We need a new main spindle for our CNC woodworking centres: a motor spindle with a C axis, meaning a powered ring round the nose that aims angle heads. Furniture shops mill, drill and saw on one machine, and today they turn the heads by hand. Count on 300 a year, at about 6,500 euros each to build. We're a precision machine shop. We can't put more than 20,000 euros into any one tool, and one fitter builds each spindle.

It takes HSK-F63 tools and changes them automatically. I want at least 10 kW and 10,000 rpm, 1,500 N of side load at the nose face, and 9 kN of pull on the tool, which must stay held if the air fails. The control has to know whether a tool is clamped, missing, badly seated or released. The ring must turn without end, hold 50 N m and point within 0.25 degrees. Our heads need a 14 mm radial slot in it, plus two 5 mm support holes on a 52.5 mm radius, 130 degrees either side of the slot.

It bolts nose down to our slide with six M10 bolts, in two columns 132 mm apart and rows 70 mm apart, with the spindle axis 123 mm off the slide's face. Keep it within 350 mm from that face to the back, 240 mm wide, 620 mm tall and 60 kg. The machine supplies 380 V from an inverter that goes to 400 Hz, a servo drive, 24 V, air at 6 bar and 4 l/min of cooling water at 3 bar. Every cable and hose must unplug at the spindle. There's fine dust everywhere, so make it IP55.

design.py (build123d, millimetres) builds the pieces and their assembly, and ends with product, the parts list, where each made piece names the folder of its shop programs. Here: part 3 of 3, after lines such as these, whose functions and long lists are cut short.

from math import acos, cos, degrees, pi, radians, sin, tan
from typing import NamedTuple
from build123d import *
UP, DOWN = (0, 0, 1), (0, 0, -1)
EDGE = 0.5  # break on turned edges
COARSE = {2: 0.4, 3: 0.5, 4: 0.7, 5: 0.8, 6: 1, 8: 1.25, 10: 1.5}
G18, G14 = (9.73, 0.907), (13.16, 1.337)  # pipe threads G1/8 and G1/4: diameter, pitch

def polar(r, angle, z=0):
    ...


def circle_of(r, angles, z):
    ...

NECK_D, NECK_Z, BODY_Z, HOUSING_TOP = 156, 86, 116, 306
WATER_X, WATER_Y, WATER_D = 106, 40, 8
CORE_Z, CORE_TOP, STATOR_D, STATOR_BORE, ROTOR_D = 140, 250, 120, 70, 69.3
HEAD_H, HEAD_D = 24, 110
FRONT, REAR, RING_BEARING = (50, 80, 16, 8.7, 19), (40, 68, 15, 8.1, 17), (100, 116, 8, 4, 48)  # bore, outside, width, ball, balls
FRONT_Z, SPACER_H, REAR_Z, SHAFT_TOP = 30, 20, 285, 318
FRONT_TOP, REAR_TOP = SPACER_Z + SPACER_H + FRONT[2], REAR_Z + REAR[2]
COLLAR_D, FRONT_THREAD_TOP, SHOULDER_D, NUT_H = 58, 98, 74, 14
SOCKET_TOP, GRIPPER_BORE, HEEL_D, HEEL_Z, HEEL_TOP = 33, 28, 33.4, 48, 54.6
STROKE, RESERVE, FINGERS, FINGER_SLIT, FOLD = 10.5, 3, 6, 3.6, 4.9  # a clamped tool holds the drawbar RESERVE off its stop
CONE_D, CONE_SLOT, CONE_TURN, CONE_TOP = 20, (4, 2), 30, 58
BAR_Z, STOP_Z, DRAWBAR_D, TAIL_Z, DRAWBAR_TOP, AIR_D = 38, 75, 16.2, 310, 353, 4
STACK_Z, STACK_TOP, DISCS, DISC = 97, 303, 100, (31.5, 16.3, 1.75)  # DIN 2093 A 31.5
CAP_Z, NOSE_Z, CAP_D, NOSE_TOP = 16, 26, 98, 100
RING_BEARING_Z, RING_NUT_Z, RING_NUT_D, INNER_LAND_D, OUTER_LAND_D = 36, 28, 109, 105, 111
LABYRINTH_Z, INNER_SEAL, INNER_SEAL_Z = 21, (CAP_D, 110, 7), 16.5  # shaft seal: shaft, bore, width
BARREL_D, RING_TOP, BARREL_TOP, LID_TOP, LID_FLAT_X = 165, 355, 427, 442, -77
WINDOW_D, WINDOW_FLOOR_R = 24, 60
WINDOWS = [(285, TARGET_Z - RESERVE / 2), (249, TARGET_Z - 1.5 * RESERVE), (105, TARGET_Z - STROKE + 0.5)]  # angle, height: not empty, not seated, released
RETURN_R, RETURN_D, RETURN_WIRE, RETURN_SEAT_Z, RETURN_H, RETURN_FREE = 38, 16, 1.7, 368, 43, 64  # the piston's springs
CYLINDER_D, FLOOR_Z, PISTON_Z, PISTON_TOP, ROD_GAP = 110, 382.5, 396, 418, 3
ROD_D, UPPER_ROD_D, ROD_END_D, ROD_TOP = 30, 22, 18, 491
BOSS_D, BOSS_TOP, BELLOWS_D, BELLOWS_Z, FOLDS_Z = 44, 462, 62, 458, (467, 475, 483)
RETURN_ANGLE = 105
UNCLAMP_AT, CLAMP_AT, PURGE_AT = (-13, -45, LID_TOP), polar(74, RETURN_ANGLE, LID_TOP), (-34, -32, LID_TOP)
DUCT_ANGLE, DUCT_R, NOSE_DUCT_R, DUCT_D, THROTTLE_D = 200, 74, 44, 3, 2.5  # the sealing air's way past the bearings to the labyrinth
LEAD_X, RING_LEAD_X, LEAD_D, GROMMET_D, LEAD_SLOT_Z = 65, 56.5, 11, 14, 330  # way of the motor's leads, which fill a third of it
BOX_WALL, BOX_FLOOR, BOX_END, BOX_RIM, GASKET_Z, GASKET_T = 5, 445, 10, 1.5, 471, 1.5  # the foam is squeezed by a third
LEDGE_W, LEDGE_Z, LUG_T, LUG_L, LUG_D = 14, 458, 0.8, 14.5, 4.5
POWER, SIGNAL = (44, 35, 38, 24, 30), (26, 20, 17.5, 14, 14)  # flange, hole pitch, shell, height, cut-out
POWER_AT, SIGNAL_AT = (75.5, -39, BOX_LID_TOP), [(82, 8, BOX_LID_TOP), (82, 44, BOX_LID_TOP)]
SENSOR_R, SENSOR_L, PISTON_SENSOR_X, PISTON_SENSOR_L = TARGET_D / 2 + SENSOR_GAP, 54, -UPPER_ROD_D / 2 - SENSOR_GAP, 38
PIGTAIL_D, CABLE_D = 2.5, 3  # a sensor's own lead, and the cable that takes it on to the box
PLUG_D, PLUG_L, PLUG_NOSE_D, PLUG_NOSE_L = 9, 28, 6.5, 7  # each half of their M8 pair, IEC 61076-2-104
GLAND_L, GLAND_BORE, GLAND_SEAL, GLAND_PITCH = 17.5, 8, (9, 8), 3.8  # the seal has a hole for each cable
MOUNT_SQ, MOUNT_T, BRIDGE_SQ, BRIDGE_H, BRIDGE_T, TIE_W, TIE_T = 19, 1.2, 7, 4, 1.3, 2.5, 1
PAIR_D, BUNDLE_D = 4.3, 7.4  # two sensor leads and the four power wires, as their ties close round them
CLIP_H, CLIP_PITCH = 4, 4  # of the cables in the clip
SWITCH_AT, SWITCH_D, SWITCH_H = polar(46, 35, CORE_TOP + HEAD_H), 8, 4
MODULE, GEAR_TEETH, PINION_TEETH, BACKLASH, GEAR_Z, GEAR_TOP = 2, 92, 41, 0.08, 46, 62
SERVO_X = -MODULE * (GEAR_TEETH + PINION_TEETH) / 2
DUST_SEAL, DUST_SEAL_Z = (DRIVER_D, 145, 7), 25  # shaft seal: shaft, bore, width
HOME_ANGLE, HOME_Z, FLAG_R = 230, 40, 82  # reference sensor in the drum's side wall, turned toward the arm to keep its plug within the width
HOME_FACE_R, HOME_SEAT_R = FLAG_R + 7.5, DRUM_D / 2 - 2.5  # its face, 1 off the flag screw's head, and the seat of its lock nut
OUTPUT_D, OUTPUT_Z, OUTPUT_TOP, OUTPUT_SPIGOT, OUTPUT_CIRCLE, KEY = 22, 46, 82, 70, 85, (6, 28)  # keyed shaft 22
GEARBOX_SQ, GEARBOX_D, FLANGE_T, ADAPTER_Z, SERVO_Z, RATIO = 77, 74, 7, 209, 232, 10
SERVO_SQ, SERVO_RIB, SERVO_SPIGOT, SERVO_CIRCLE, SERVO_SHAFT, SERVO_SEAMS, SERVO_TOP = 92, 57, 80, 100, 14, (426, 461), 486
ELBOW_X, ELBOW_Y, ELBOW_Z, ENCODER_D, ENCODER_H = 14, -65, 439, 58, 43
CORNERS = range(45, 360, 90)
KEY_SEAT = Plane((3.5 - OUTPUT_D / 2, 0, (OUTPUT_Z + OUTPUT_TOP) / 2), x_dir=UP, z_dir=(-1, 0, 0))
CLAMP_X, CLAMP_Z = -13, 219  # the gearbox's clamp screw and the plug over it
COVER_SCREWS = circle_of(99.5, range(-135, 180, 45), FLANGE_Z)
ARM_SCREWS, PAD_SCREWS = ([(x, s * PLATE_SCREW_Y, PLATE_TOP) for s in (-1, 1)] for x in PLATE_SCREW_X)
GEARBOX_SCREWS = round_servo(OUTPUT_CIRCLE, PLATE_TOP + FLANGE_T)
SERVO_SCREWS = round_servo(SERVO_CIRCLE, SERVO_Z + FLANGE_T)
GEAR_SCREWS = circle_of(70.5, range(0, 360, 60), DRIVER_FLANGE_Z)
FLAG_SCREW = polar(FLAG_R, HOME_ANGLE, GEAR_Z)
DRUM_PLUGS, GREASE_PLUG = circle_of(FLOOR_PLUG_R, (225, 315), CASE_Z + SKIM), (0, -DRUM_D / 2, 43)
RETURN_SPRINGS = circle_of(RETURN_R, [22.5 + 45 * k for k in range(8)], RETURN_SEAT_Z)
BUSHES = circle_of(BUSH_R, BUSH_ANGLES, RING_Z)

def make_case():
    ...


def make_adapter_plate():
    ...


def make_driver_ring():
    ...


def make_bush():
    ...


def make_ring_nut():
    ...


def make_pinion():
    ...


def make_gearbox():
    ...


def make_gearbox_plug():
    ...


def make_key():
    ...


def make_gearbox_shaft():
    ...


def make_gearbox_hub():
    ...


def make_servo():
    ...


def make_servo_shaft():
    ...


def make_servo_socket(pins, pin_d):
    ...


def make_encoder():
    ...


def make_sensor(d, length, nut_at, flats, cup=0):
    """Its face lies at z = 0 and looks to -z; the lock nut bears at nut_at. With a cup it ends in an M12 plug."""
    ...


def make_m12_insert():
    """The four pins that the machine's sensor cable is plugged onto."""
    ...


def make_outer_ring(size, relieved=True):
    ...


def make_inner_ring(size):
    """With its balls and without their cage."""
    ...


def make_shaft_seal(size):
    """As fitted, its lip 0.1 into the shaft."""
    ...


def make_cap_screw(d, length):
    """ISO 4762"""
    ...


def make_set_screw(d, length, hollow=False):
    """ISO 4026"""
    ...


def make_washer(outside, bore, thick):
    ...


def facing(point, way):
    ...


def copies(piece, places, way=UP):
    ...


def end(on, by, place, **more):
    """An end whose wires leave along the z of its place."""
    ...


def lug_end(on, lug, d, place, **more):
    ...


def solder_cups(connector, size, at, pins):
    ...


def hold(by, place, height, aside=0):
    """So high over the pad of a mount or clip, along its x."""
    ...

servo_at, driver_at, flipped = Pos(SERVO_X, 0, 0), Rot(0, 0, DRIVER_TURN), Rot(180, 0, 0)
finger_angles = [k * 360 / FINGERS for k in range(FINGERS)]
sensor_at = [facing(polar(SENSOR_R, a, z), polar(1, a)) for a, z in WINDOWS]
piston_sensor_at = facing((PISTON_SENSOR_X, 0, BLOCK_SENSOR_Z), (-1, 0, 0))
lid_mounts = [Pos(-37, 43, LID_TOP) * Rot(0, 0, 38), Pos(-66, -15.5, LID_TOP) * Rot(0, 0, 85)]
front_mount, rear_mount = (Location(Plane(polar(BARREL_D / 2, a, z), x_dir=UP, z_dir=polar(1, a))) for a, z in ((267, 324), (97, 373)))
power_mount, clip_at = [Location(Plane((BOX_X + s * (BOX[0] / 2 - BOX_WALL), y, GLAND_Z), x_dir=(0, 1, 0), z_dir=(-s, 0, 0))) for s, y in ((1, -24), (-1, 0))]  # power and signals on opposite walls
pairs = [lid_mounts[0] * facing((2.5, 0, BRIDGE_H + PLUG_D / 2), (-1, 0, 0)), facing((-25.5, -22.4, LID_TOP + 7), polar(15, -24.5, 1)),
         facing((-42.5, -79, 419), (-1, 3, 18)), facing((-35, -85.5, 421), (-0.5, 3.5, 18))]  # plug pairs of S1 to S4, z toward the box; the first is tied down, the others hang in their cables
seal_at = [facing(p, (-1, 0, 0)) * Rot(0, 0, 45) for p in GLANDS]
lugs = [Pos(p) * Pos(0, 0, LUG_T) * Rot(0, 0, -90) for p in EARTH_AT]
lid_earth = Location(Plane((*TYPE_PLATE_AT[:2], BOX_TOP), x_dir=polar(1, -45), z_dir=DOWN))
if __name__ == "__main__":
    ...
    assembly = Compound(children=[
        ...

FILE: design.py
        facing(FLAG_SCREW, DOWN) * make_cap_screw(8, 12),  # Flag screw
        Pos(0, 0, RING_BEARING_Z) * make_inner_ring(RING_BEARING),  # Ring bearing inner ring
        Pos(0, 0, RING_BEARING_Z) * make_outer_ring(RING_BEARING, False),  # Ring bearing outer ring
        make_ring_nut(),  # Ring nut
        driver_at * make_driver_ring(),  # Driver ring
        *[driver_at * Pos(0, 0, EDGE) * bush for bush in copies(make_bush(), BUSHES)],  # Support bush
        *[driver_at * screw for screw in copies(make_cap_screw(5, 16), GEAR_SCREWS, DOWN)],  # Gear screw
        Pos(0, 0, INNER_SEAL_Z) * make_shaft_seal(INNER_SEAL),  # Inner dust seal
        Pos(0, 0, DUST_SEAL_Z) * make_shaft_seal(DUST_SEAL),  # Dust seal
        make_case(),  # Case
        *copies(make_cap_screw(5, 16), COVER_SCREWS),  # Cover screw
        *copies(make_set_screw(8, 6), DRUM_PLUGS, DOWN),  # Floor plug
        facing(Vector(GREASE_PLUG) + (0, 3, 0), (0, -1, 0)) * make_set_screw(6, 6),  # Grease plug
        facing(polar(HOME_FACE_R, HOME_ANGLE, HOME_Z), polar(1, HOME_ANGLE)) * make_sensor(8, 37, HOME_SEAT_R - HOME_FACE_R, 13, 8.2),  # Reference sensor
        facing(polar(HOME_FACE_R + 28, HOME_ANGLE, HOME_Z), polar(1, HOME_ANGLE)) * make_m12_insert(),  # Reference connector
        make_adapter_plate(),  # Adapter plate
        *copies(make_cap_screw(5, 40), ARM_SCREWS),  # Arm screw
        *copies(make_cap_screw(5, 25), PAD_SCREWS),  # Pad screw
        servo_at * make_gearbox(),  # Gearbox
        servo_at * make_gearbox_shaft(),  # Gearbox shaft
        servo_at * make_gearbox_hub(),  # Gearbox hub
        servo_at * facing((CLAMP_X, 1 - SERVO_SQ / 2, CLAMP_Z), (0, -1, 0)) * make_gearbox_plug(),  # Gearbox plug
        servo_at * facing((CLAMP_X, -6, CLAMP_Z), (0, -1, 0)) * make_cap_screw(5, 16),  # Clamp screw
        *copies(make_cap_screw(6, 20), GEARBOX_SCREWS + SERVO_SCREWS),  # Drive screw
        servo_at * KEY_SEAT.location * make_key(),  # Key
        servo_at * Rot(0, 0, 180) * make_pinion(),  # Pinion
        servo_at * Pos(0, 0, GEAR_Z - 4) * make_washer(28, 9, 3),  # Pinion washer
        servo_at * facing((0, 0, GEAR_Z - 4), DOWN) * make_cap_screw(8, 20),  # Pinion screw
        servo_at * make_servo(),  # Servo
        servo_at * make_servo_shaft(),  # Servo shaft
        servo_at * Pos(-ELBOW_X, ELBOW_Y, ELBOW_Z + 21) * make_servo_socket(12, 1.2),  # Feedback socket
        servo_at * Pos(ELBOW_X, ELBOW_Y, ELBOW_Z + 21) * make_servo_socket(6, 2),  # Servo socket
        servo_at * Pos(0, 0, SERVO_TOP + 1) * make_encoder(),  # Encoder
    ])

    def made(name, material, finish, **more):
        return {name: {"folder": name.lower().replace(" ", "_"), "material": material, "finish": finish, **more}}

    def bought(name, what, finish="blackened steel", material="steel", **more):
        return {name: {"bought": what, "finish": finish, "material": material, **more}}

    def thread(male, d, pitch, low, high, x=0, y=0):
        return {"male": male, "d": d, "pitch": pitch, "from": [x, y, low], "to": [x, y, high]}

    def every(name, count, first=1):
        return [f"{name}-{k}" for k in range(first, count + 1)]

    def put(names, way=UP, travel=60, **more):
        names = [n if n[0] == "@" or n[-1].isdigit() else n + "-1" for n in ([names] if isinstance(names, str) else names)]
        return {"put": names, "from": list(way), "travel": travel, **more}

    def under(name, angles, lift, first=1):
        """Screws that come in from the side, under something that overhangs them."""
        return [{"put": [f"{name}-{k}"], "path": [[0, 0, lift], polar(80, a)]} for k, a in enumerate(angles, first)]

    def group(name, *first_then_rest):
        return {"group": name, "steps": [{"put": first_then_rest[0]}, *first_then_rest[1:]]}

    def bearing(name, k=1):
        return [f"{name} bearing outer ring-{k}", f"{name} bearing inner ring-{k}"]

    ALU, CAST, STEEL, CASE_STEEL, TOUGH = "aluminium 6061-T6", "aluminium A356", "steel C45", "case-hardening steel 16MnCr5", "alloy steel 42CrMo4"
    servo = "AC servo motor 92 flange with encoder, 0.9 kW, 3 N m, 3000 rpm"
    gearbox = f"planetary servo gearbox 75, ratio {RATIO}, 50 N m"
    push_in, water_fitting = "slim push-in fitting G1/8 for 8 mm air tube, 10 bar", "push-in fitting G1/4 for 12 mm water tube, 10 bar"
    front, rear = "angular contact bearing 7010, 50 x 80 x 16, 15 deg, P4", "angular contact bearing 7008, 40 x 68 x 15, 15 deg, P4"
    home_sensor = "inductive sensor M8 with lock nut, flush, 2 mm, PNP 24 V, plug M12"
    cable_tie = {"what": "cable tie 2.5 x 100", "finish": "#efe9d8 plastic", "material": "PA6", "flexible": True}
    gland = "brass cable gland M12 x 1.5 for two leads of 3 mm, IP68"
    thin = "thin section bearing 100 x 116 x 8, four-point, 9.4 kN"
    standard = {"Foot screw": "ISO4762 M5x8", "Cap screw": "ISO4762 M4x16", "Nose screw": "ISO4762 M6x25", "Ring screw": "ISO4762 M5x50", "Lid screw": "ISO4762 M5x20",
                "Tie screw": "ISO4762 M5x90", "Block screw": "ISO4762 M3x16", "Box screw": "ISO4762 M4x12", "Earth screw": "ISO4762 M5x10", "Lid earth screw": "ISO4762 M4x8",
                "Flange screw": "ISO4762 M6x16", "Duct plug": "ISO4026 M3x3",
                "Flag screw": "ISO4762 M8x12", "Gear screw": "ISO4762 M5x16", "Cover screw": "ISO4762 M5x16", "Arm screw": "ISO4762 M5x40", "Pad screw": "ISO4762 M5x25",
                "Drive screw": "ISO4762 M6x20", "Pinion screw": "ISO4762 M8x20", "Air plug": "ISO4026 M5x5", "Floor plug": "ISO4026 M8x6",
                "Grease plug": "ISO4026 M6x6", "Clamp screw": "ISO4762 M5x16", "Torque pin": "ISO2338 4x10"}
    seals = {"Jacket seal": "131x3", "Lower jacket seal": "129x3", "Cylinder seal": "104x3.5", "Lower rod seal": "30x3", "Upper rod seal": "22x3", "Port seal": "7.5x1.5",
             "Duct seal": "4x1.5", "Lead seal": "11.5x1.5"}
    fingers = every("Finger", FINGERS)

    # Wiring
    phase, earth, motor_amps, sensor_amps = "4 mm2 PTFE 600 V", "4 mm2 PTFE 600 V green-yellow", 28, 0.1
    ties = ["Plug tie-1", "Coil tie-1", "Power tie-1", "Front tie-1", "Rear tie-1"]
    sensors = {1: ("Drawbar sensor-3", sensor_at[2], SENSOR_L), 2: ("Piston sensor-1", piston_sensor_at, PISTON_SENSOR_L),
               3: ("Drawbar sensor-1", sensor_at[0], SENSOR_L), 4: ("Drawbar sensor-2", sensor_at[1], SENSOR_L)}

    def cores(k):
        """Net, pin of the M8 pair and colour for sensor k, to IEC 60947-5-2."""
        return ("+24V", "1", "brown"), ("0V", "3", "blue"), (f"S{k}", "4", "black")

    def sensor_cable(k, plug, to, d, kind):
        return {"kind": kind, "d": d, "from": plug, "to": to, "cores": [[net, pin, colour, colour, sensor_amps] for net, pin, colour in cores(k)]}

    def pigtail(k):
        return sensor_cable(k, f"plug{k}", f"S{k}", PIGTAIL_D, "3x0.08 white sensor cable")

    def pigtail_ends(k):
        name, place, length = sensors[k]
        return {f"S{k}": end(name, "lead", place * Pos(0, 0, length)),
                f"plug{k}": end(f"Inline socket-{k}", "M8 3", pairs[k - 1] * flipped * Pos(0, 0, PLUG_L), drawn=f"Inline plug-{k}", keyed=f"marker sleeve {k}")}

    def box_cable(k, gland, hole, lane, cups, outside, inside):
        """From a sensor's plug pair, bare end first, through a hole of a gland and a lane of the clip to the cups for its three cores."""
        seal = seal_at[gland - 1] * Pos(hole * GLAND_PITCH / 2, 0, GLAND_L - 5)
        clip = hold("Cable clip-1", clip_at, CLIP_H, lane * CLIP_PITCH)
        under_lugs = 452 + 2.5 * lane
        return {"name": f"Cable S{k}", "after": f"Inline socket-{k}",
                "ends": {"socket": end(f"Inline plug-{k}", "M8 3", pairs[k - 1] * Pos(0, 0, PLUG_L), drawn=f"Inline socket-{k}", keyed=f"marker sleeve {k}", after=f"Inline plug-{k}"),
                         "strip": {"by": "strip", "at": clip["at"] + clip["along"] * 12, "along": clip["along"]},
                         "cups": solder_cups("Sensor connector-1", SIGNAL, SIGNAL_AT[1], "12345678")},
                "holds": {"gland": {"by": f"Gland seal-{gland}", "at": seal.position, "along": (1, 0, 0)}, "clip": clip},
                "runs": [outside, ["gland", *inside, "clip", 12, "strip"], {"via": ["strip", 80, (48, 38, under_lugs), (72, 44, under_lugs), "cups"], "cover": "twisted"}],
                "cables": [sensor_cable(k, "socket", "strip", CABLE_D, "3x0.14 yellow sensor cable")],
                "wires": [[net, f"strip.{colour}", f"cups.{cup}", f"0.14 mm2 {colour}", sensor_amps] for (net, _, colour), cup in zip(cores(k), cups)]}

    harnesses = [
        {"name": "Motor leads", "after": "Box screw-1",  # they come with the stator and are threaded through each piece that goes on above it
         "ends": {"winding": end("Winding-1", "lead", facing((50, 0, CORE_TOP + HEAD_H), (1, 0, 2)), row=(0, 1, 0), pitch=4),
                  "core": end("Stator core-1", "weld", facing(polar(57.5, -8, CORE_TOP), UP), after="Thermal switch-1"),
                  "switch": end("Thermal switch-1", "lead", Pos(SWITCH_AT) * facing(polar(SWITCH_D / 2, -45, SWITCH_H / 2), polar(1, -45))),
                  "power": solder_cups("Power connector-1", POWER, POWER_AT, "ABCDEFG"),
                  "thermal": solder_cups("Thermal connector-1", SIGNAL, SIGNAL_AT[0], "123"),
                  "stator earth": lug_end("Terminal box-1", "Earth lug-2", 5, lugs[1], fitted_in_place=True),
                  "main earth": lug_end("Terminal box-1", "Earth lug-3", 5, lugs[2])},
         "holds": {"gather": {"at": (55.5, 0, 293), "along": UP},
                   "grommet": {"by": "Grommet-1", "at": (LEAD_X, 0, BOX_FLOOR), "along": UP},
                   "tie": hold("Power tie-1", power_mount, BRIDGE_H + BUNDLE_D / 2)},
         "runs": [["winding", 20, "gather"], ["core", 43.5, "gather"], ["switch", 38, (54, 10, 279), "gather"],
                  {"via": ["gather", 154, (RING_LEAD_X, 0, LEAD_SLOT_Z), (LEAD_X, 0, RING_TOP), "grommet"], "cover": "sleeve"},
                  ["grommet", 43, (73, -3, 457), "tie"],
                  ["tie", 90, (88, -42, 452), (83, -57, 450), (71, -58, 450), (66, -48, 451), (71, -41, 456), "power"],  # a loop, so that the lid lifts for soldering
                  ["grommet", 53, (63, 14, 458), "stator earth"], ["main earth", 76, (78, 22, 453), (87, 0, 450), "tie"],
                  {"via": ["grommet", 85, (68, 10, 455), (72, 26, 450), (84, 31, 451), (89, 20, 455), "thermal"], "cover": "twisted"}],
         "wires": [*[[net, f"winding.{net}", f"power.{pin}", f"{phase} {colour}", motor_amps] for net, pin, colour in zip("UVW", "ACE", ("brown", "black", "grey"))],
                   ["PE", "core.1", "stator earth.1", earth], ["PE", "main earth.1", "power.G", earth],
                   *[[f"TH{k}", f"switch.{k}", f"thermal.{k}", "0.34 mm2 PTFE 600 V white", sensor_amps] for k in (1, 2)]]},
        {"name": "Lid earth", "after": "Earth screw-1",
         "ends": {"box": lug_end("Terminal box-1", "Earth lug-1", 5, lugs[0]), "lid": lug_end("Box lid-1", "Lid earth lug-1", 4, lid_earth * Pos(0, 0, LUG_T))},
         "runs": [["box", 82, (49, 20, 462), (50, 5, 465), (59, -2, 467), (67, 6, 468), "lid"]],
         "wires": [["PE", "box.1", "lid.1", earth]]},
        box_cable(1, gland=2, hole=-1, lane=0.5, cups="281", inside=[53],
                  outside={"via": ["socket", 160, (-69, 16, 452), (-76, 3, 457), (-77, -9, 462), (-71, -22, 467), (-58, -33, 469), (-34, -39, 468), (-12, -36, 464), "gland"], "dressed": True}),
        box_cable(2, gland=2, hole=1, lane=-0.5, cups="243", inside=[55], outside=["socket", 24, "gland"]),
        box_cable(3, gland=1, hole=-1, lane=1.5, cups="645", inside=[74, (49, -42, 460)], outside=["socket", 82, (-30, -68, 463), (-13, -62, 459), "gland"]),
        box_cable(4, gland=1, hole=1, lane=-1.5, cups="687", inside=[76, (49, -42, 452)], outside=["socket", 74, (-24, -71, 460), (-10, -62, 456), "gland"]),
        {"name": "Rear sensor", "after": "Inline plug-1", "ends": pigtail_ends(1), "cables": [pigtail(1)],
         "holds": {"tie": hold("Rear tie-1", rear_mount, BRIDGE_H + PIGTAIL_D / 2)},
         "runs": [["S1", 62, (-22, 96, 342), "tie", 105, (-2, 86, 415), (3, 85, 440), (-3, 73, 451), "plug1"]]},

        {"name": "Piston sensor", "after": "Inline plug-2", "ends": pigtail_ends(2), "cables": [pigtail(2)],  # its spare length is coiled, three turns under one tie
         "holds": {turn: hold("Coil tie-1", lid_mounts[1] * Rot(0, 0, skew), BRIDGE_H + PIGTAIL_D / 2, k * PIGTAIL_D) for turn, k, skew in (("first", 0, 10), ("second", 1, -18), ("third", -1, -18))},
         "runs": [["S2", 27, "first"], {"via": ["first", 74, (-55, -31, 452), (-57, -42, 452), (-68, -45, 450), (-76, -36, 448), "second"], "dressed": True},
                  ["second", 95, (-52, -3, 456), (-38, -15, 455), (-50, -30, 449), (-63, -26, 446), "third"], {"via": ["third", 17, (-61, -6.3, 447), "plug2"], "dressed": True}]},
        {"name": "Front sensors", "after": "Inline plug-4", "ends": {**pigtail_ends(3), **pigtail_ends(4)}, "cables": [pigtail(3), pigtail(4)],
         "holds": {"tie": hold("Front tie-1", front_mount, BRIDGE_H + PAIR_D / 2)},
         "runs": [{"via": ["S3", 111, (21, -96, 337), (-3, -107, 315), (-9, -107, 297), (-9, -88, 297), "tie"], "dressed": True}, ["tie", 80, (-26, -85, 360), "plug3"],
                  ["S4", 100, (-37, -95, 318), (-22, -95, 298), "tie", 78, (-20, -92, 360), "plug4"]]},
    ]

    product = {
        "name": "Liquid-cooled HSK-F63 motor spindle with C axis",
        "yearly": 300,
        "part_of": "CNC woodworking centre",
        "stands": False,
        "mounted": ["Housing-1"],
        "pieces": {
            **made("Housing", CAST, "#77726c aluminium"),
            **made("Cooling sleeve", ALU, "aluminium"),
            **made("Stator core", "electrical steel M270-35A", "steel"),
            **made("Winding", "copper winding", "copper"),
            **made("Rotor core", "electrical steel M270-35A", "steel"),
            **made("Rotor cage", CAST, "aluminium"),
            **made("Rotor sleeve", TOUGH, "ground steel"),
            **made("Balance ring", STEEL, "steel"),
            **made("Shaft", CASE_STEEL, "ground steel", threads=[thread(True, FRONT[0], 1.5, FRONT_TOP + 3, FRONT_THREAD_TOP), thread(True, REAR[0], 1.5, REAR_TOP + 3, SHAFT_TOP)]),
            **made("Nose housing", STEEL, "blackened steel", threads=[thread(True, RING_BEARING[0], 1.5, NOSE_Z, RING_BEARING_Z - 2.5)]),
            **made("Nose cap", STEEL, "blackened steel"),
            **made("Inner spacer", STEEL, "ground steel"),
            **made("Outer spacer", STEEL, "ground steel"),
            **made("Rear sleeve", TOUGH, "ground steel"),
            **made("Rear hub", TOUGH, "ground steel"),
            **made("Preload spring", "spring steel", "steel"),
            **made("Return spring", "spring steel", "steel"),
            **made("Finger", TOUGH, "steel"),
            **made("Retainer", TOUGH, "steel"),
            **made("Drawbar", TOUGH, "ground steel", threads=[thread(True, 10, 1, BAR_Z, CONE_TOP), thread(True, 14, 1.5, TAIL_Z + 4, DRAWBAR_TOP)]),
            **made("Target nut", TOUGH, "blackened steel", threads=[thread(False, 14, 1.5, TAIL_Z, TAIL_Z + 22)]),
            **made("Clamp cone", CASE_STEEL, "ground steel", threads=[thread(False, 10, 1, 30, CONE_TOP)]),
            **made("Sensor ring", ALU, "aluminium"),
            **made("Barrel", ALU, "aluminium"),
            **made("Piston", ALU, "aluminium", threads=[thread(False, 24, 1.5, PISTON_Z, PISTON_TOP)]),
            **made("Piston rod", TOUGH, "ground steel", threads=[thread(True, 24, 1.5, PISTON_Z + 4, PISTON_TOP - 1)]),
            **made("Lid", ALU, "aluminium"),
            **made("Sensor block", ALU, "#4fb0e0 anodised"),
            **made("Terminal box", ALU, "#a9b2b8 paint"),
            **made("Box gasket", "foam", "black rubber"),  # closed-cell EPDM
            **made("Floor gasket", "foam", "black rubber"),
            **made("Box lid", ALU, "#a9b2b8 paint"),
            **made("Type plate", "aluminium 5052-H32", "#252423 anodised"),
            **made("Case cover", ALU, "#252423 anodised"),
            **made("Ring gear", TOUGH, "steel"),
            **made("Ring nut", STEEL, "blackened steel", threads=[thread(False, RING_BEARING[0], 1.5, RING_NUT_Z, RING_BEARING_Z)]),
            **made("Driver ring", TOUGH, "steel"),
            **made("Support bush", CASE_STEEL, "blackened steel"),
            **made("Case", CAST, "#9b968f aluminium"),
            **made("Adapter plate", ALU, "aluminium"),
            **made("Pinion", TOUGH, "steel"),
            **{name: {"bought": what, "finish": "blackened steel"} for name, what in standard.items()},
            "Box lid screw": {"bought": "ISO7045 M4x12"},
            **bought("Connector screw", "slotted cheese head screw ISO 1207 M3 x 8", "zinc steel", threads=[thread(True, 3, COARSE[3], -8, 0)]),
            **bought("Type plate screw", "slotted cheese head screw ISO 1207 M2 x 5", "zinc steel", threads=[thread(True, 2, COARSE[2], -5, 0)]),
            **bought("Earth washer", "serrated lock washer DIN 6798 A 5.3", "zinc steel"),
            **bought("Earth lug", "ring terminal M5 for 4 mm2, tinned", "tin", "copper"),
            **bought("Lid earth washer", "serrated lock washer DIN 6798 A 4.3", "zinc steel"),
            **bought("Lid earth lug", "ring terminal M4 for 4 mm2, tinned", "tin", "copper"),
            **bought("Power gasket", "flange gasket for connector size 24, 1 thick", "black rubber", "rubber CR"),
            **bought("Signal gasket", "flange gasket for connector M17, 1 thick", "black rubber", "rubber CR"),
            **bought("Sealing ring", "flat sealing ring DIN 7603 13.5 x 18 x 1.5, copper", "copper", "copper"),
            **bought("Dust seal", "rotary shaft seal 130 x 145 x 7, springless lip", "black rubber", "rubber NBR"),
            **bought("Inner dust seal", "rotary shaft seal 98 x 110 x 7, springless lip", "black rubber", "rubber NBR"),
            **bought("Water plug", "taper plug DIN 906 M10 x 1, A4", "stainless steel", "stainless steel 316", threads=[thread(True, 10, 1, -8, 0)]),
            **{name: {"bought": "ORING " + size, "material": "rubber NBR"} for name, size in seals.items()},
            **bought("Front bearing outer ring", front, "ground steel", grams=117),
            **bought("Front bearing inner ring", front, "ground steel", grams=143),
            **bought("Rear bearing outer ring", rear, "ground steel", grams=85),
            **bought("Rear bearing inner ring", rear, "ground steel", grams=105),
            **bought("Ring bearing outer ring", thin, "ground steel", grams=60),
            **bought("Ring bearing inner ring", thin, "ground steel", grams=70),
            **bought("Front lock nut", "precision lock nut M50 x 1.5, 70 x 14, radial screws", threads=[thread(False, FRONT[0], 1.5, 0, NUT_H)]),
            **bought("Rear lock nut", "precision lock nut M40 x 1.5, 58 x 14, radial screws", threads=[thread(False, REAR[0], 1.5, 0, NUT_H)]),
            **bought("Disc spring stack", "100 disc springs DIN 2093 A, 31.5 x 16.3 x 1.75, in series, 245 free, 2950 N as fitted", material="spring steel", grams=784),
            **bought("Garter spring", "garter spring, rubber ring 24 x 2, stretched onto the fingers", "black rubber", "rubber FKM"),
            **bought("Cone lock screw", "hollow lock screw M10 x 1 x 5", threads=[thread(True, 10, 1, -5, 0)]),
            **bought("Key", "parallel key DIN6885 A 6 x 6 x 28, steel C45", "steel"),
            **bought("Pinion washer", "washer ISO 7094 M8, 28 x 3", "zinc steel"),
            **bought("Gearbox", gearbox, "#12207a paint", "aluminium", grams=2000, threads=[thread(False, 6, 1, SERVO_Z - 16, SERVO_Z, x, y) for x, y, _ in circle_of(SERVO_CIRCLE / 2, CORNERS, 0)]),
            **bought("Gearbox shaft", gearbox, "steel", grams=450, threads=[thread(False, 8, 1.25, OUTPUT_Z, OUTPUT_Z + 19)]),
            **bought("Gearbox hub", gearbox, "steel", grams=200, threads=[{**thread(False, 5, 0.8, 0, 0), "from": [CLAMP_X, 1, CLAMP_Z], "to": [CLAMP_X, 15, CLAMP_Z]}]),
            **bought("Gearbox plug", gearbox, "#e0a840 plastic", "PP"),
            **bought("Servo", servo, "#1a1c22 paint", "aluminium", grams=6200),
            **bought("Servo shaft", servo, "steel"),
            **bought("Servo socket", servo, "nickel", "brass"),
            **bought("Feedback socket", servo, "nickel", "brass"),
            **bought("Encoder", servo, "aluminium", "aluminium", grams=300),
            **bought("Power connector", "flange connector size 24, 7 pins, 500 V 40 A", "#3c3d2c paint", "aluminium", grams=80),
            **bought("Thermal connector", "flange connector M17, 3 pins, 24 V", "nickel", "brass", grams=20),
            **bought("Sensor connector", "flange connector M17, 8 pins, 24 V", "nickel", "brass", grams=20),
            **bought("Cable gland", gland, "nickel", "brass", threads=[thread(True, 12, 1.5, -5, 0)]),
            **bought("Gland seal", gland, "black rubber", "rubber NBR"),
            **bought("Grommet", "push-in grommet for a 14 mm hole", "black rubber", "rubber NBR"),
            **bought("Drawbar sensor", "inductive sensor M8 with lock nut, flush, 1.5 mm, PNP 24 V", "nickel", "brass", grams=18, threads=[thread(True, 8, 1, 0, WINDOW_FLOOR_R - SENSOR_R)]),
            **bought("Piston sensor", "inductive sensor M5 with lock nut, flush, 1 mm, PNP 24 V", "nickel", "brass", threads=[thread(True, 5, 0.5, 0, 23.5)]),
            **bought("Reference sensor", home_sensor, "nickel", "brass", threads=[thread(True, 8, 1, 0, HOME_SEAT_R - HOME_FACE_R)]),
            **bought("Reference connector", home_sensor, "black plastic", "PA6"),
            **bought("Thermal switch", "bimetal thermal switch, normally closed, 140 C, 24 V", "white plastic", "PBT-GF30"),
            **bought("Inline plug", "inline cable plug M8, 3 pins, snap-in, moulded on", "black plastic", "PA6"),
            **bought("Inline socket", "inline cable socket M8, 3 pins, snap-in, moulded on", "black plastic", "PA6"),
            **bought("Tie mount", "self-adhesive tie mount 19 x 19", "#e6c766 plastic", "PA6"),
            **bought("Cable clip", "self-adhesive clip for four cables of 3 mm", "white plastic", "PA6"),
            **bought("Front tie mount", "self-adhesive tie mount 19 x 19, for round faces", "#d9a060 plastic", "PA6"),
            **bought("Rear tie mount", "self-adhesive tie mount 19 x 19, for round faces, natural", "#e6dcc0 plastic", "PA6"),
            **bought("Plug tie", **cable_tie), **bought("Coil tie", **cable_tie), **bought("Power tie", **cable_tie), **bought("Front tie", **cable_tie), **bought("Rear tie", **cable_tie),
            **bought("Water adapter", "extension G1/4 male to G1/4 female, 36 long", "#1f4468 paint", "brass", threads=[thread(True, *G14, -9, 0), thread(False, *G14, 26, 36)]),
            **bought("Water fitting", water_fitting, "nickel", "brass", threads=[thread(True, *G14, -6, 0)]),
            **bought("Water collar", water_fitting, "black plastic", "acetal (POM)"),
            **bought("Air fitting", push_in, "nickel", "brass", threads=[thread(True, *G18, -6, 0)]),
            **bought("Air collar", push_in, "black plastic", "acetal (POM)"),
            **bought("Unclamp fitting", push_in + ", blue", "nickel", "brass", threads=[thread(True, *G18, -6, 0)]),
            **bought("Blue collar", push_in + ", blue", "#0aa0e0 plastic", "acetal (POM)"),
            **bought("Blanking plug", "push-in blanking plug 8 mm", "#efe9c0 plastic", "PA6"),
            **bought("Bellows", "rubber bellows 62 mm, three folds, cuffs 44 and 18", "black rubber", "rubber NBR"),
        },
        "bodies": {
            "frame": ["Housing-1"],
            # the garter spring rides on the fingers
            "spindle": ["Shaft-1", "Rotor core-1", "Rotor cage-1", "Rotor sleeve-1", "Balance ring-1", *every("Front bearing inner ring", 2), "Inner spacer-1", "Front lock nut-1", "Rear bearing inner ring-1",
                        "Rear lock nut-1", "Retainer-1", "Garter spring-1", "Disc spring stack-1"],
            "drawbar": ["Drawbar-1", "Target nut-1", "Clamp cone-1", "Cone lock screw-1"],  # the cone is set on its thread and jammed by the lock screw
            **{name.lower(): [name] for name in fingers},
            "piston": ["Piston-1", "Piston rod-1", "Cylinder seal-1", "Air fitting-3", "Air collar-3"],
            "ring": ["Driver ring-1", "Ring gear-1", "Ring bearing outer ring-1", "Flag screw-1", "Inner dust seal-1", *every("Support bush", 2), *every("Gear screw", 6)],
            "pinion": ["Pinion-1", "Gearbox shaft-1", "Key-1", "Pinion washer-1", "Pinion screw-1"],
            "servo": ["Servo shaft-1", "Gearbox hub-1", "Clamp screw-1"],
            "transport plug": ["Blanking plug-1"],
        },
        "joins": [
            ["Stator core-1", "Cooling sleeve-1", "press"], ["Rear hub-1", "Sensor ring-1", "press"],  # shrunk
            *[[name, "Rotor sleeve-1", "press"] for name in ("Rotor core-1", "Balance ring-1", "Shaft-1")],  # shrunk
            ["Retainer-1", "Shaft-1", "press"], ["Dust seal-1", "Case-1", "press"], ["Inner dust seal-1", "Driver ring-1", "press"],
            ["Winding-1", "Stator core-1", "glue"], ["Thermal switch-1", "Winding-1", "glue"],  # laced, and held by the impregnating resin
            ["Rotor cage-1", "Rotor core-1", "overmould"],  # cast through the core
            ["Torque pin-1", "Cooling sleeve-1", "press"], ["Torque pin-2", "Rear hub-1", "press"],  # m6 pins in reamed holes, drawn at size
            *[[bush, "Driver ring-1", "press"] for bush in every("Support bush", 2)],
            ["Gearbox hub-1", "Servo shaft-1", "clamp"], ["Grommet-1", "Terminal box-1", "press"],
            ["Reference connector-1", "Reference sensor-1", "glue"],  # potted by its maker
            ["Piston-1", "Piston rod-1", "glue"], ["Target nut-1", "Drawbar-1", "glue"], ["Ring nut-1", "Nose housing-1", "glue"],  # thread lock; it seals the piston too
            ["Pinion screw-1", "Gearbox shaft-1", "glue"], *[[screw, "Ring gear-1", "glue"] for screw in ["Flag screw-1", *every("Gear screw", 6)]],  # thread lock
            ["Air plug-1", "Barrel-1", "glue"], ["Air plug-2", "Lid-1", "glue"], ["Duct plug-1", "Nose housing-1", "glue"], ["Duct plug-2", "Nose cap-1", "glue"],  # thread sealant
            *[[plug, "Housing-1", "glue"] for plug in every("Water plug", 2)],  # thread sealant
            *[[screw, "Box lid-1", "glue"] for screw in [*every("Connector screw", 12), *every("Type plate screw", 2), "Lid earth screw-1"]],  # thread sealant
            *[[mount, "Lid-1", "glue"] for mount in every("Tie mount", 2)], ["Tie mount-3", "Terminal box-1", "glue"], ["Cable clip-1", "Terminal box-1", "glue"],
            ["Front tie mount-1", "Sensor ring-1", "glue"], ["Rear tie mount-1", "Barrel-1", "glue"], ["Plug tie-1", "Inline socket-1", "tie"],
            *[[tie, mount, "tie"] for tie, mount in zip(ties, [*every("Tie mount", 3), "Front tie mount-1", "Rear tie mount-1"])],
        ],
        "joints": [
            {"name": "unplug", "type": "slide", "on": "frame", "moves": "transport plug", "at": CLAMP_AT, "axis": UP, "range": [0, 30], "loose": True},  # makes way for the return air's tube
            {"name": "spin", "type": "hinge", "on": "frame", "moves": "spindle", "at": [0, 0, 0], "axis": UP},
            {"name": "release", "type": "slide", "on": "frame", "moves": "piston", "at": [0, 0, PISTON_Z], "axis": DOWN, "range": [0, ROD_GAP + STROKE], "holds_by": "load"},  # air down, springs and air up
            {"name": "draw", "type": "slide", "on": "spindle", "moves": "drawbar", "at": [0, 0, STOP_Z], "axis": DOWN, "range": [0, STROKE]},
            *[{"name": "fold " + name[-1], "type": "hinge", "on": "spindle", "moves": name.lower(), "at": polar(HEEL_D / 2 - 0.5, a, HEEL_Z), "axis": polar(1, a + 90), "range": [0, FOLD]}
              for name, a in zip(fingers, finger_angles)],  # each rocks on its heel, without a pin
            {"name": "servo", "type": "hinge", "on": "frame", "moves": "servo", "at": [SERVO_X, 0, SERVO_Z], "axis": UP},
            {"name": "pinion", "type": "hinge", "on": "frame", "moves": "pinion", "at": [SERVO_X, 0, GEAR_Z], "axis": UP},
            {"name": "c axis", "type": "hinge", "on": "frame", "moves": "ring", "at": [0, 0, GEAR_Z], "axis": UP},
        ],
        "stops": [{"joint": "release", "at": 0, "between": ["Piston-1", "Lid-1"]}, {"joint": "release", "at": ROD_GAP + STROKE, "between": ["Piston-1", "Barrel-1"]},
                  {"joint": "draw", "at": 0, "between": ["Drawbar-1", "Shaft-1"]}],
        "couples": [{"follows": "pinion", "drive": "servo", "ratio": 1 / RATIO, "between": ["Gearbox shaft-1", "Gearbox hub-1"]},  # through the bought gearbox's planets
                    {"follows": "c axis", "drive": "pinion", "ratio": -PINION_TEETH / GEAR_TEETH, "between": ["Ring gear-1", "Pinion-1"]}],
        "followers": [{"joint": "draw", "between": ["Drawbar-1", "Piston rod-1"], "toward": -1},
                      *[{"joint": "fold " + name[-1], "between": [name, "Clamp cone-1"], "toward": 1} for name in fingers]],
        "springs": [{"copy": "Disc spring stack-1", "from": ["spindle", [0, 0, STACK_Z]], "to": ["drawbar", [0, 0, STACK_TOP]]},
                    *[{"copy": name, "from": ["frame", list(p)], "to": ["piston", [*p[:2], p[2] + RETURN_H]]} for name, p in zip(every("Return spring", 8), RETURN_SPRINGS)],
                    {"copy": "Bellows-1", "from": ["frame", [0, 0, BELLOWS_Z]], "to": ["piston", [0, 0, ROD_TOP]]}],  # it only folds with the rod
        "harnesses": harnesses,  # servo, encoder and reference sensor take the machine's cables on their own plugs
        "order": [  # O-rings are stretched or folded into their grooves
            group("stator", ["Stator core-1"], {"put": ["Winding-1"], "in_place": "wound"}, put("Thermal switch")),
            group("jacket", ["Cooling sleeve-1"], put("@stator", UP, 200), put("Torque pin"), put("Lower jacket seal", DOWN), put("Jacket seal")),  # its lands are ground with the stator in
            group("core", ["Rotor core-1"], put("Rotor cage")),  # the cage is cast in place
            group("rotor", ["Rotor sleeve-1"], put("@core", UP, 160), put("Balance ring")),  # balanced to G1 by set screws in its two planes; they are left out
            group("cap", ["Nose cap-1"], put("Duct plug-2", polar(1, DUCT_ANGLE)), put("Duct seal-4")),
            group("shaft", ["Shaft-1"], put("Retainer", DOWN, 90), put("@cap", UP, 320), put(bearing("Front"), UP, 300), put(["Inner spacer", "Outer spacer"], UP, 300),
                  put(bearing("Front", 2), UP, 300), put("Front lock nut", UP, 250), put("@rotor", UP, 230)),
            group("nose", ["Nose housing-1"], put("Duct plug-1", polar(1, DUCT_ANGLE)), put("Duct seal-3")),
            group("ring", ["Sensor ring-1"], put("Rear hub", UP, 90), put("Torque pin-2", UP, 70)),  # bore, spigot and seat are ground with the hub in
            group("cone", ["Clamp cone-1"], put("Cone lock screw")),
            group("piston", ["Piston rod-1"], put("Piston", UP, 110), put("Cylinder seal-1")),
            group("lid", ["Lid-1"], put("Cylinder seal-2", DOWN), put("Upper rod seal", DOWN), put("Air plug-2", (-1, 0, 0)), put("Sensor block"), put(every("Block screw", 2))),
            group("box lid", ["Box lid-1"], put(["Power gasket", *every("Signal gasket", 2)]), put(["Power connector", "Thermal connector", "Sensor connector", "Type plate"]),
                  put(every("Connector screw", 12) + every("Type plate screw", 2)),
                  put("Lid earth washer", DOWN), put("Lid earth lug", DOWN), put("Lid earth screw", DOWN)),
            group("driver", ["Driver ring-1"], put(every("Support bush", 2), DOWN), put("Inner dust seal")),
            group("case", ["Case-1"], put("Dust seal")),
            group("gear", ["Ring gear-1"], put("Flag screw", DOWN)),
            group("drive", ["Adapter plate-1"], put(["Gearbox", "Gearbox shaft", "Gearbox hub"], UP, 80), *under("Drive screw", CORNERS, 25), put("Key", (-1, 0, 0), 20)),
            {"put": ["Housing-1"]},
            put(every("Water plug", 2), (1, 0, 0)), put("Foot screw", DOWN), put("@jacket", UP, 220),
            put("@nose", DOWN), put(every("Nose screw", 6), DOWN), put("@shaft", DOWN, 320), put(every("Cap screw", 8), DOWN), put("Duct seal-2"),
            put("@ring"), put(every("Ring screw", 6)), put(every("Preload spring", 6), UP, 80), put("Rear sleeve", UP, 90), put(bearing("Rear"), UP, 90), put("Rear lock nut"),
            put("Drawbar", DOWN, 360), put("Disc spring stack", UP, 270), put("Target nut"),
            *[{"put": [name], "path": [polar(-3, a), [0, 0, -65]]} for name, a in zip(fingers, finger_angles)], put("@cone", DOWN, 65), put("Garter spring", DOWN),
            # the running spindle is trimmed to G2.5 by set screws in the nose and the target nut
            *[put(f"Drawbar sensor-{k + 1}", polar(1, a), 70) for k, (a, _) in enumerate(WINDOWS)],
            put("Duct seal-1"), put("Barrel"), put("Air plug-1", polar(1, RETURN_ANGLE)), put("Lower rod seal", UP, 70), put([*every("Port seal", 2), "Lead seal"]),
            put(every("Return spring", 8), UP, 70), put("@piston", UP, 100), put("@lid", UP, 90),
            put(every("Lid screw", 6) + every("Tie screw", 4), UP, 100), put("Piston sensor", (-1, 0, 0)),
            put(["Unclamp fitting", "Blue collar"]), *[put([f"Air fitting-{k}", f"Air collar-{k}"]) for k in (1, 2)],
            group("box", ["Terminal box-1"], *[put([f"Cable gland-{k}", f"Gland seal-{k}"], (-1, 0, 0)) for k in (1, 2)], put("Grommet"), put(["Tie mount-3", "Cable clip"]), put("Floor gasket", DOWN)),
            put("@box"), put(every("Box screw", 4)), put("Box gasket"), *[put(f"Earth {part}-{k}") for k in (1, 2, 3) for part in ("washer", "lug", "screw")],
            put(every("Tie mount", 2)), put("Front tie mount", front_mount.z_axis.direction), put("Rear tie mount", rear_mount.z_axis.direction),
            put(every("Inline socket", 4)), *[put(f"Inline plug-{k}", -place.z_axis.direction, 8) for k, place in enumerate(pairs, 1)], {"put": ties, "in_place": "tied"},
            put("@box lid"), put(every("Box lid screw", 4)), put("Bellows"), put(["Air fitting-3", "Air collar-3"]), put("Blanking plug"),
            put(every("Sealing ring", 2)), put(every("Water adapter", 2)), *[put([f"Water fitting-{k}", f"Water collar-{k}"]) for k in (1, 2)],
            put("Case cover", DOWN, 100), *under("Flange screw", CORNERS, 18), put("@gear", DOWN, 80), put(bearing("Ring"), DOWN), put("Ring nut", DOWN),
            put("@driver", DOWN), put(every("Gear screw", 6), DOWN),
            {"put": ["@drive"], "path": [[0, 0, 60], [-150, 0, 0]]}, put(every("Pad screw", 2), UP, 45), put("Pinion", DOWN), put("Pinion washer", DOWN), put("Pinion screw", DOWN),
            put("@case", DOWN, 90), *under("Cover screw", range(-135, 180, 45), 20), put(every("Arm screw", 2), UP, 45),
            put(every("Floor plug", 2), DOWN), put(["Reference sensor", "Reference connector"], polar(1, HOME_ANGLE)), put("Grease plug", (0, -1, 0)),
            put(["Servo", "Servo shaft", "Encoder", "Servo socket", "Feedback socket"]), put("Clamp screw", (0, -1, 0)), put("Gearbox plug", (0, -1, 0)), *under("Drive screw", CORNERS, 25, 5),
        ],
        "show": [{"move": {"unplug": 30}, "seconds": 0.5}, {"move": {"release": ROD_GAP + STROKE}, "seconds": 1}, {"move": {"release": 0}, "seconds": 1},
                 {"move": {"servo": 180 * RATIO * GEAR_TEETH / PINION_TEETH}, "seconds": 2}, {"move": {"spin": 1440}, "seconds": 2, "steady": True}],
        "spec": {
            "volts": 380, "watts": 12000, "ip": 55, "size": [318, 210, 555], "grams": 53300,
            "mates": [["Shaft-1", "HSK-A50 spindle", [0, 0, 0], DOWN],  # HSK-F63 has the taper of size 50 under a face of 63, and no drive keys
                      ["Pinion-1", "keyed hub 22"], ["Housing-1", "G1/4 port"], ["Lid-1", "G1/8 port"], ["Shaft-1", "shaft seat 7010"], ["Nose housing-1", "housing seat 7010"]],
            "loads": [{"on": "Shaft-1", "newtons": 1500, "way": [1, 0, 0], "at": [0, 0, 0]}, {"joint": "spin", "newton_metres": 9.6}, {"joint": "c axis", "newton_metres": 60},
                      {"in": "Barrel-1", "bar": 6}],
            "work": [{"drive": "release", "by": "fluid", "out": "draw", "travel": STROKE, "newtons": 3670, "rated": 5400}],
            "flows": [{"of": "water", "bar": 3, "in": [WATER_X, WATER_Y, HOUSING_TOP + 50], "out": [WATER_X, -WATER_Y, HOUSING_TOP + 50], "bore": 4}],
        },
    }
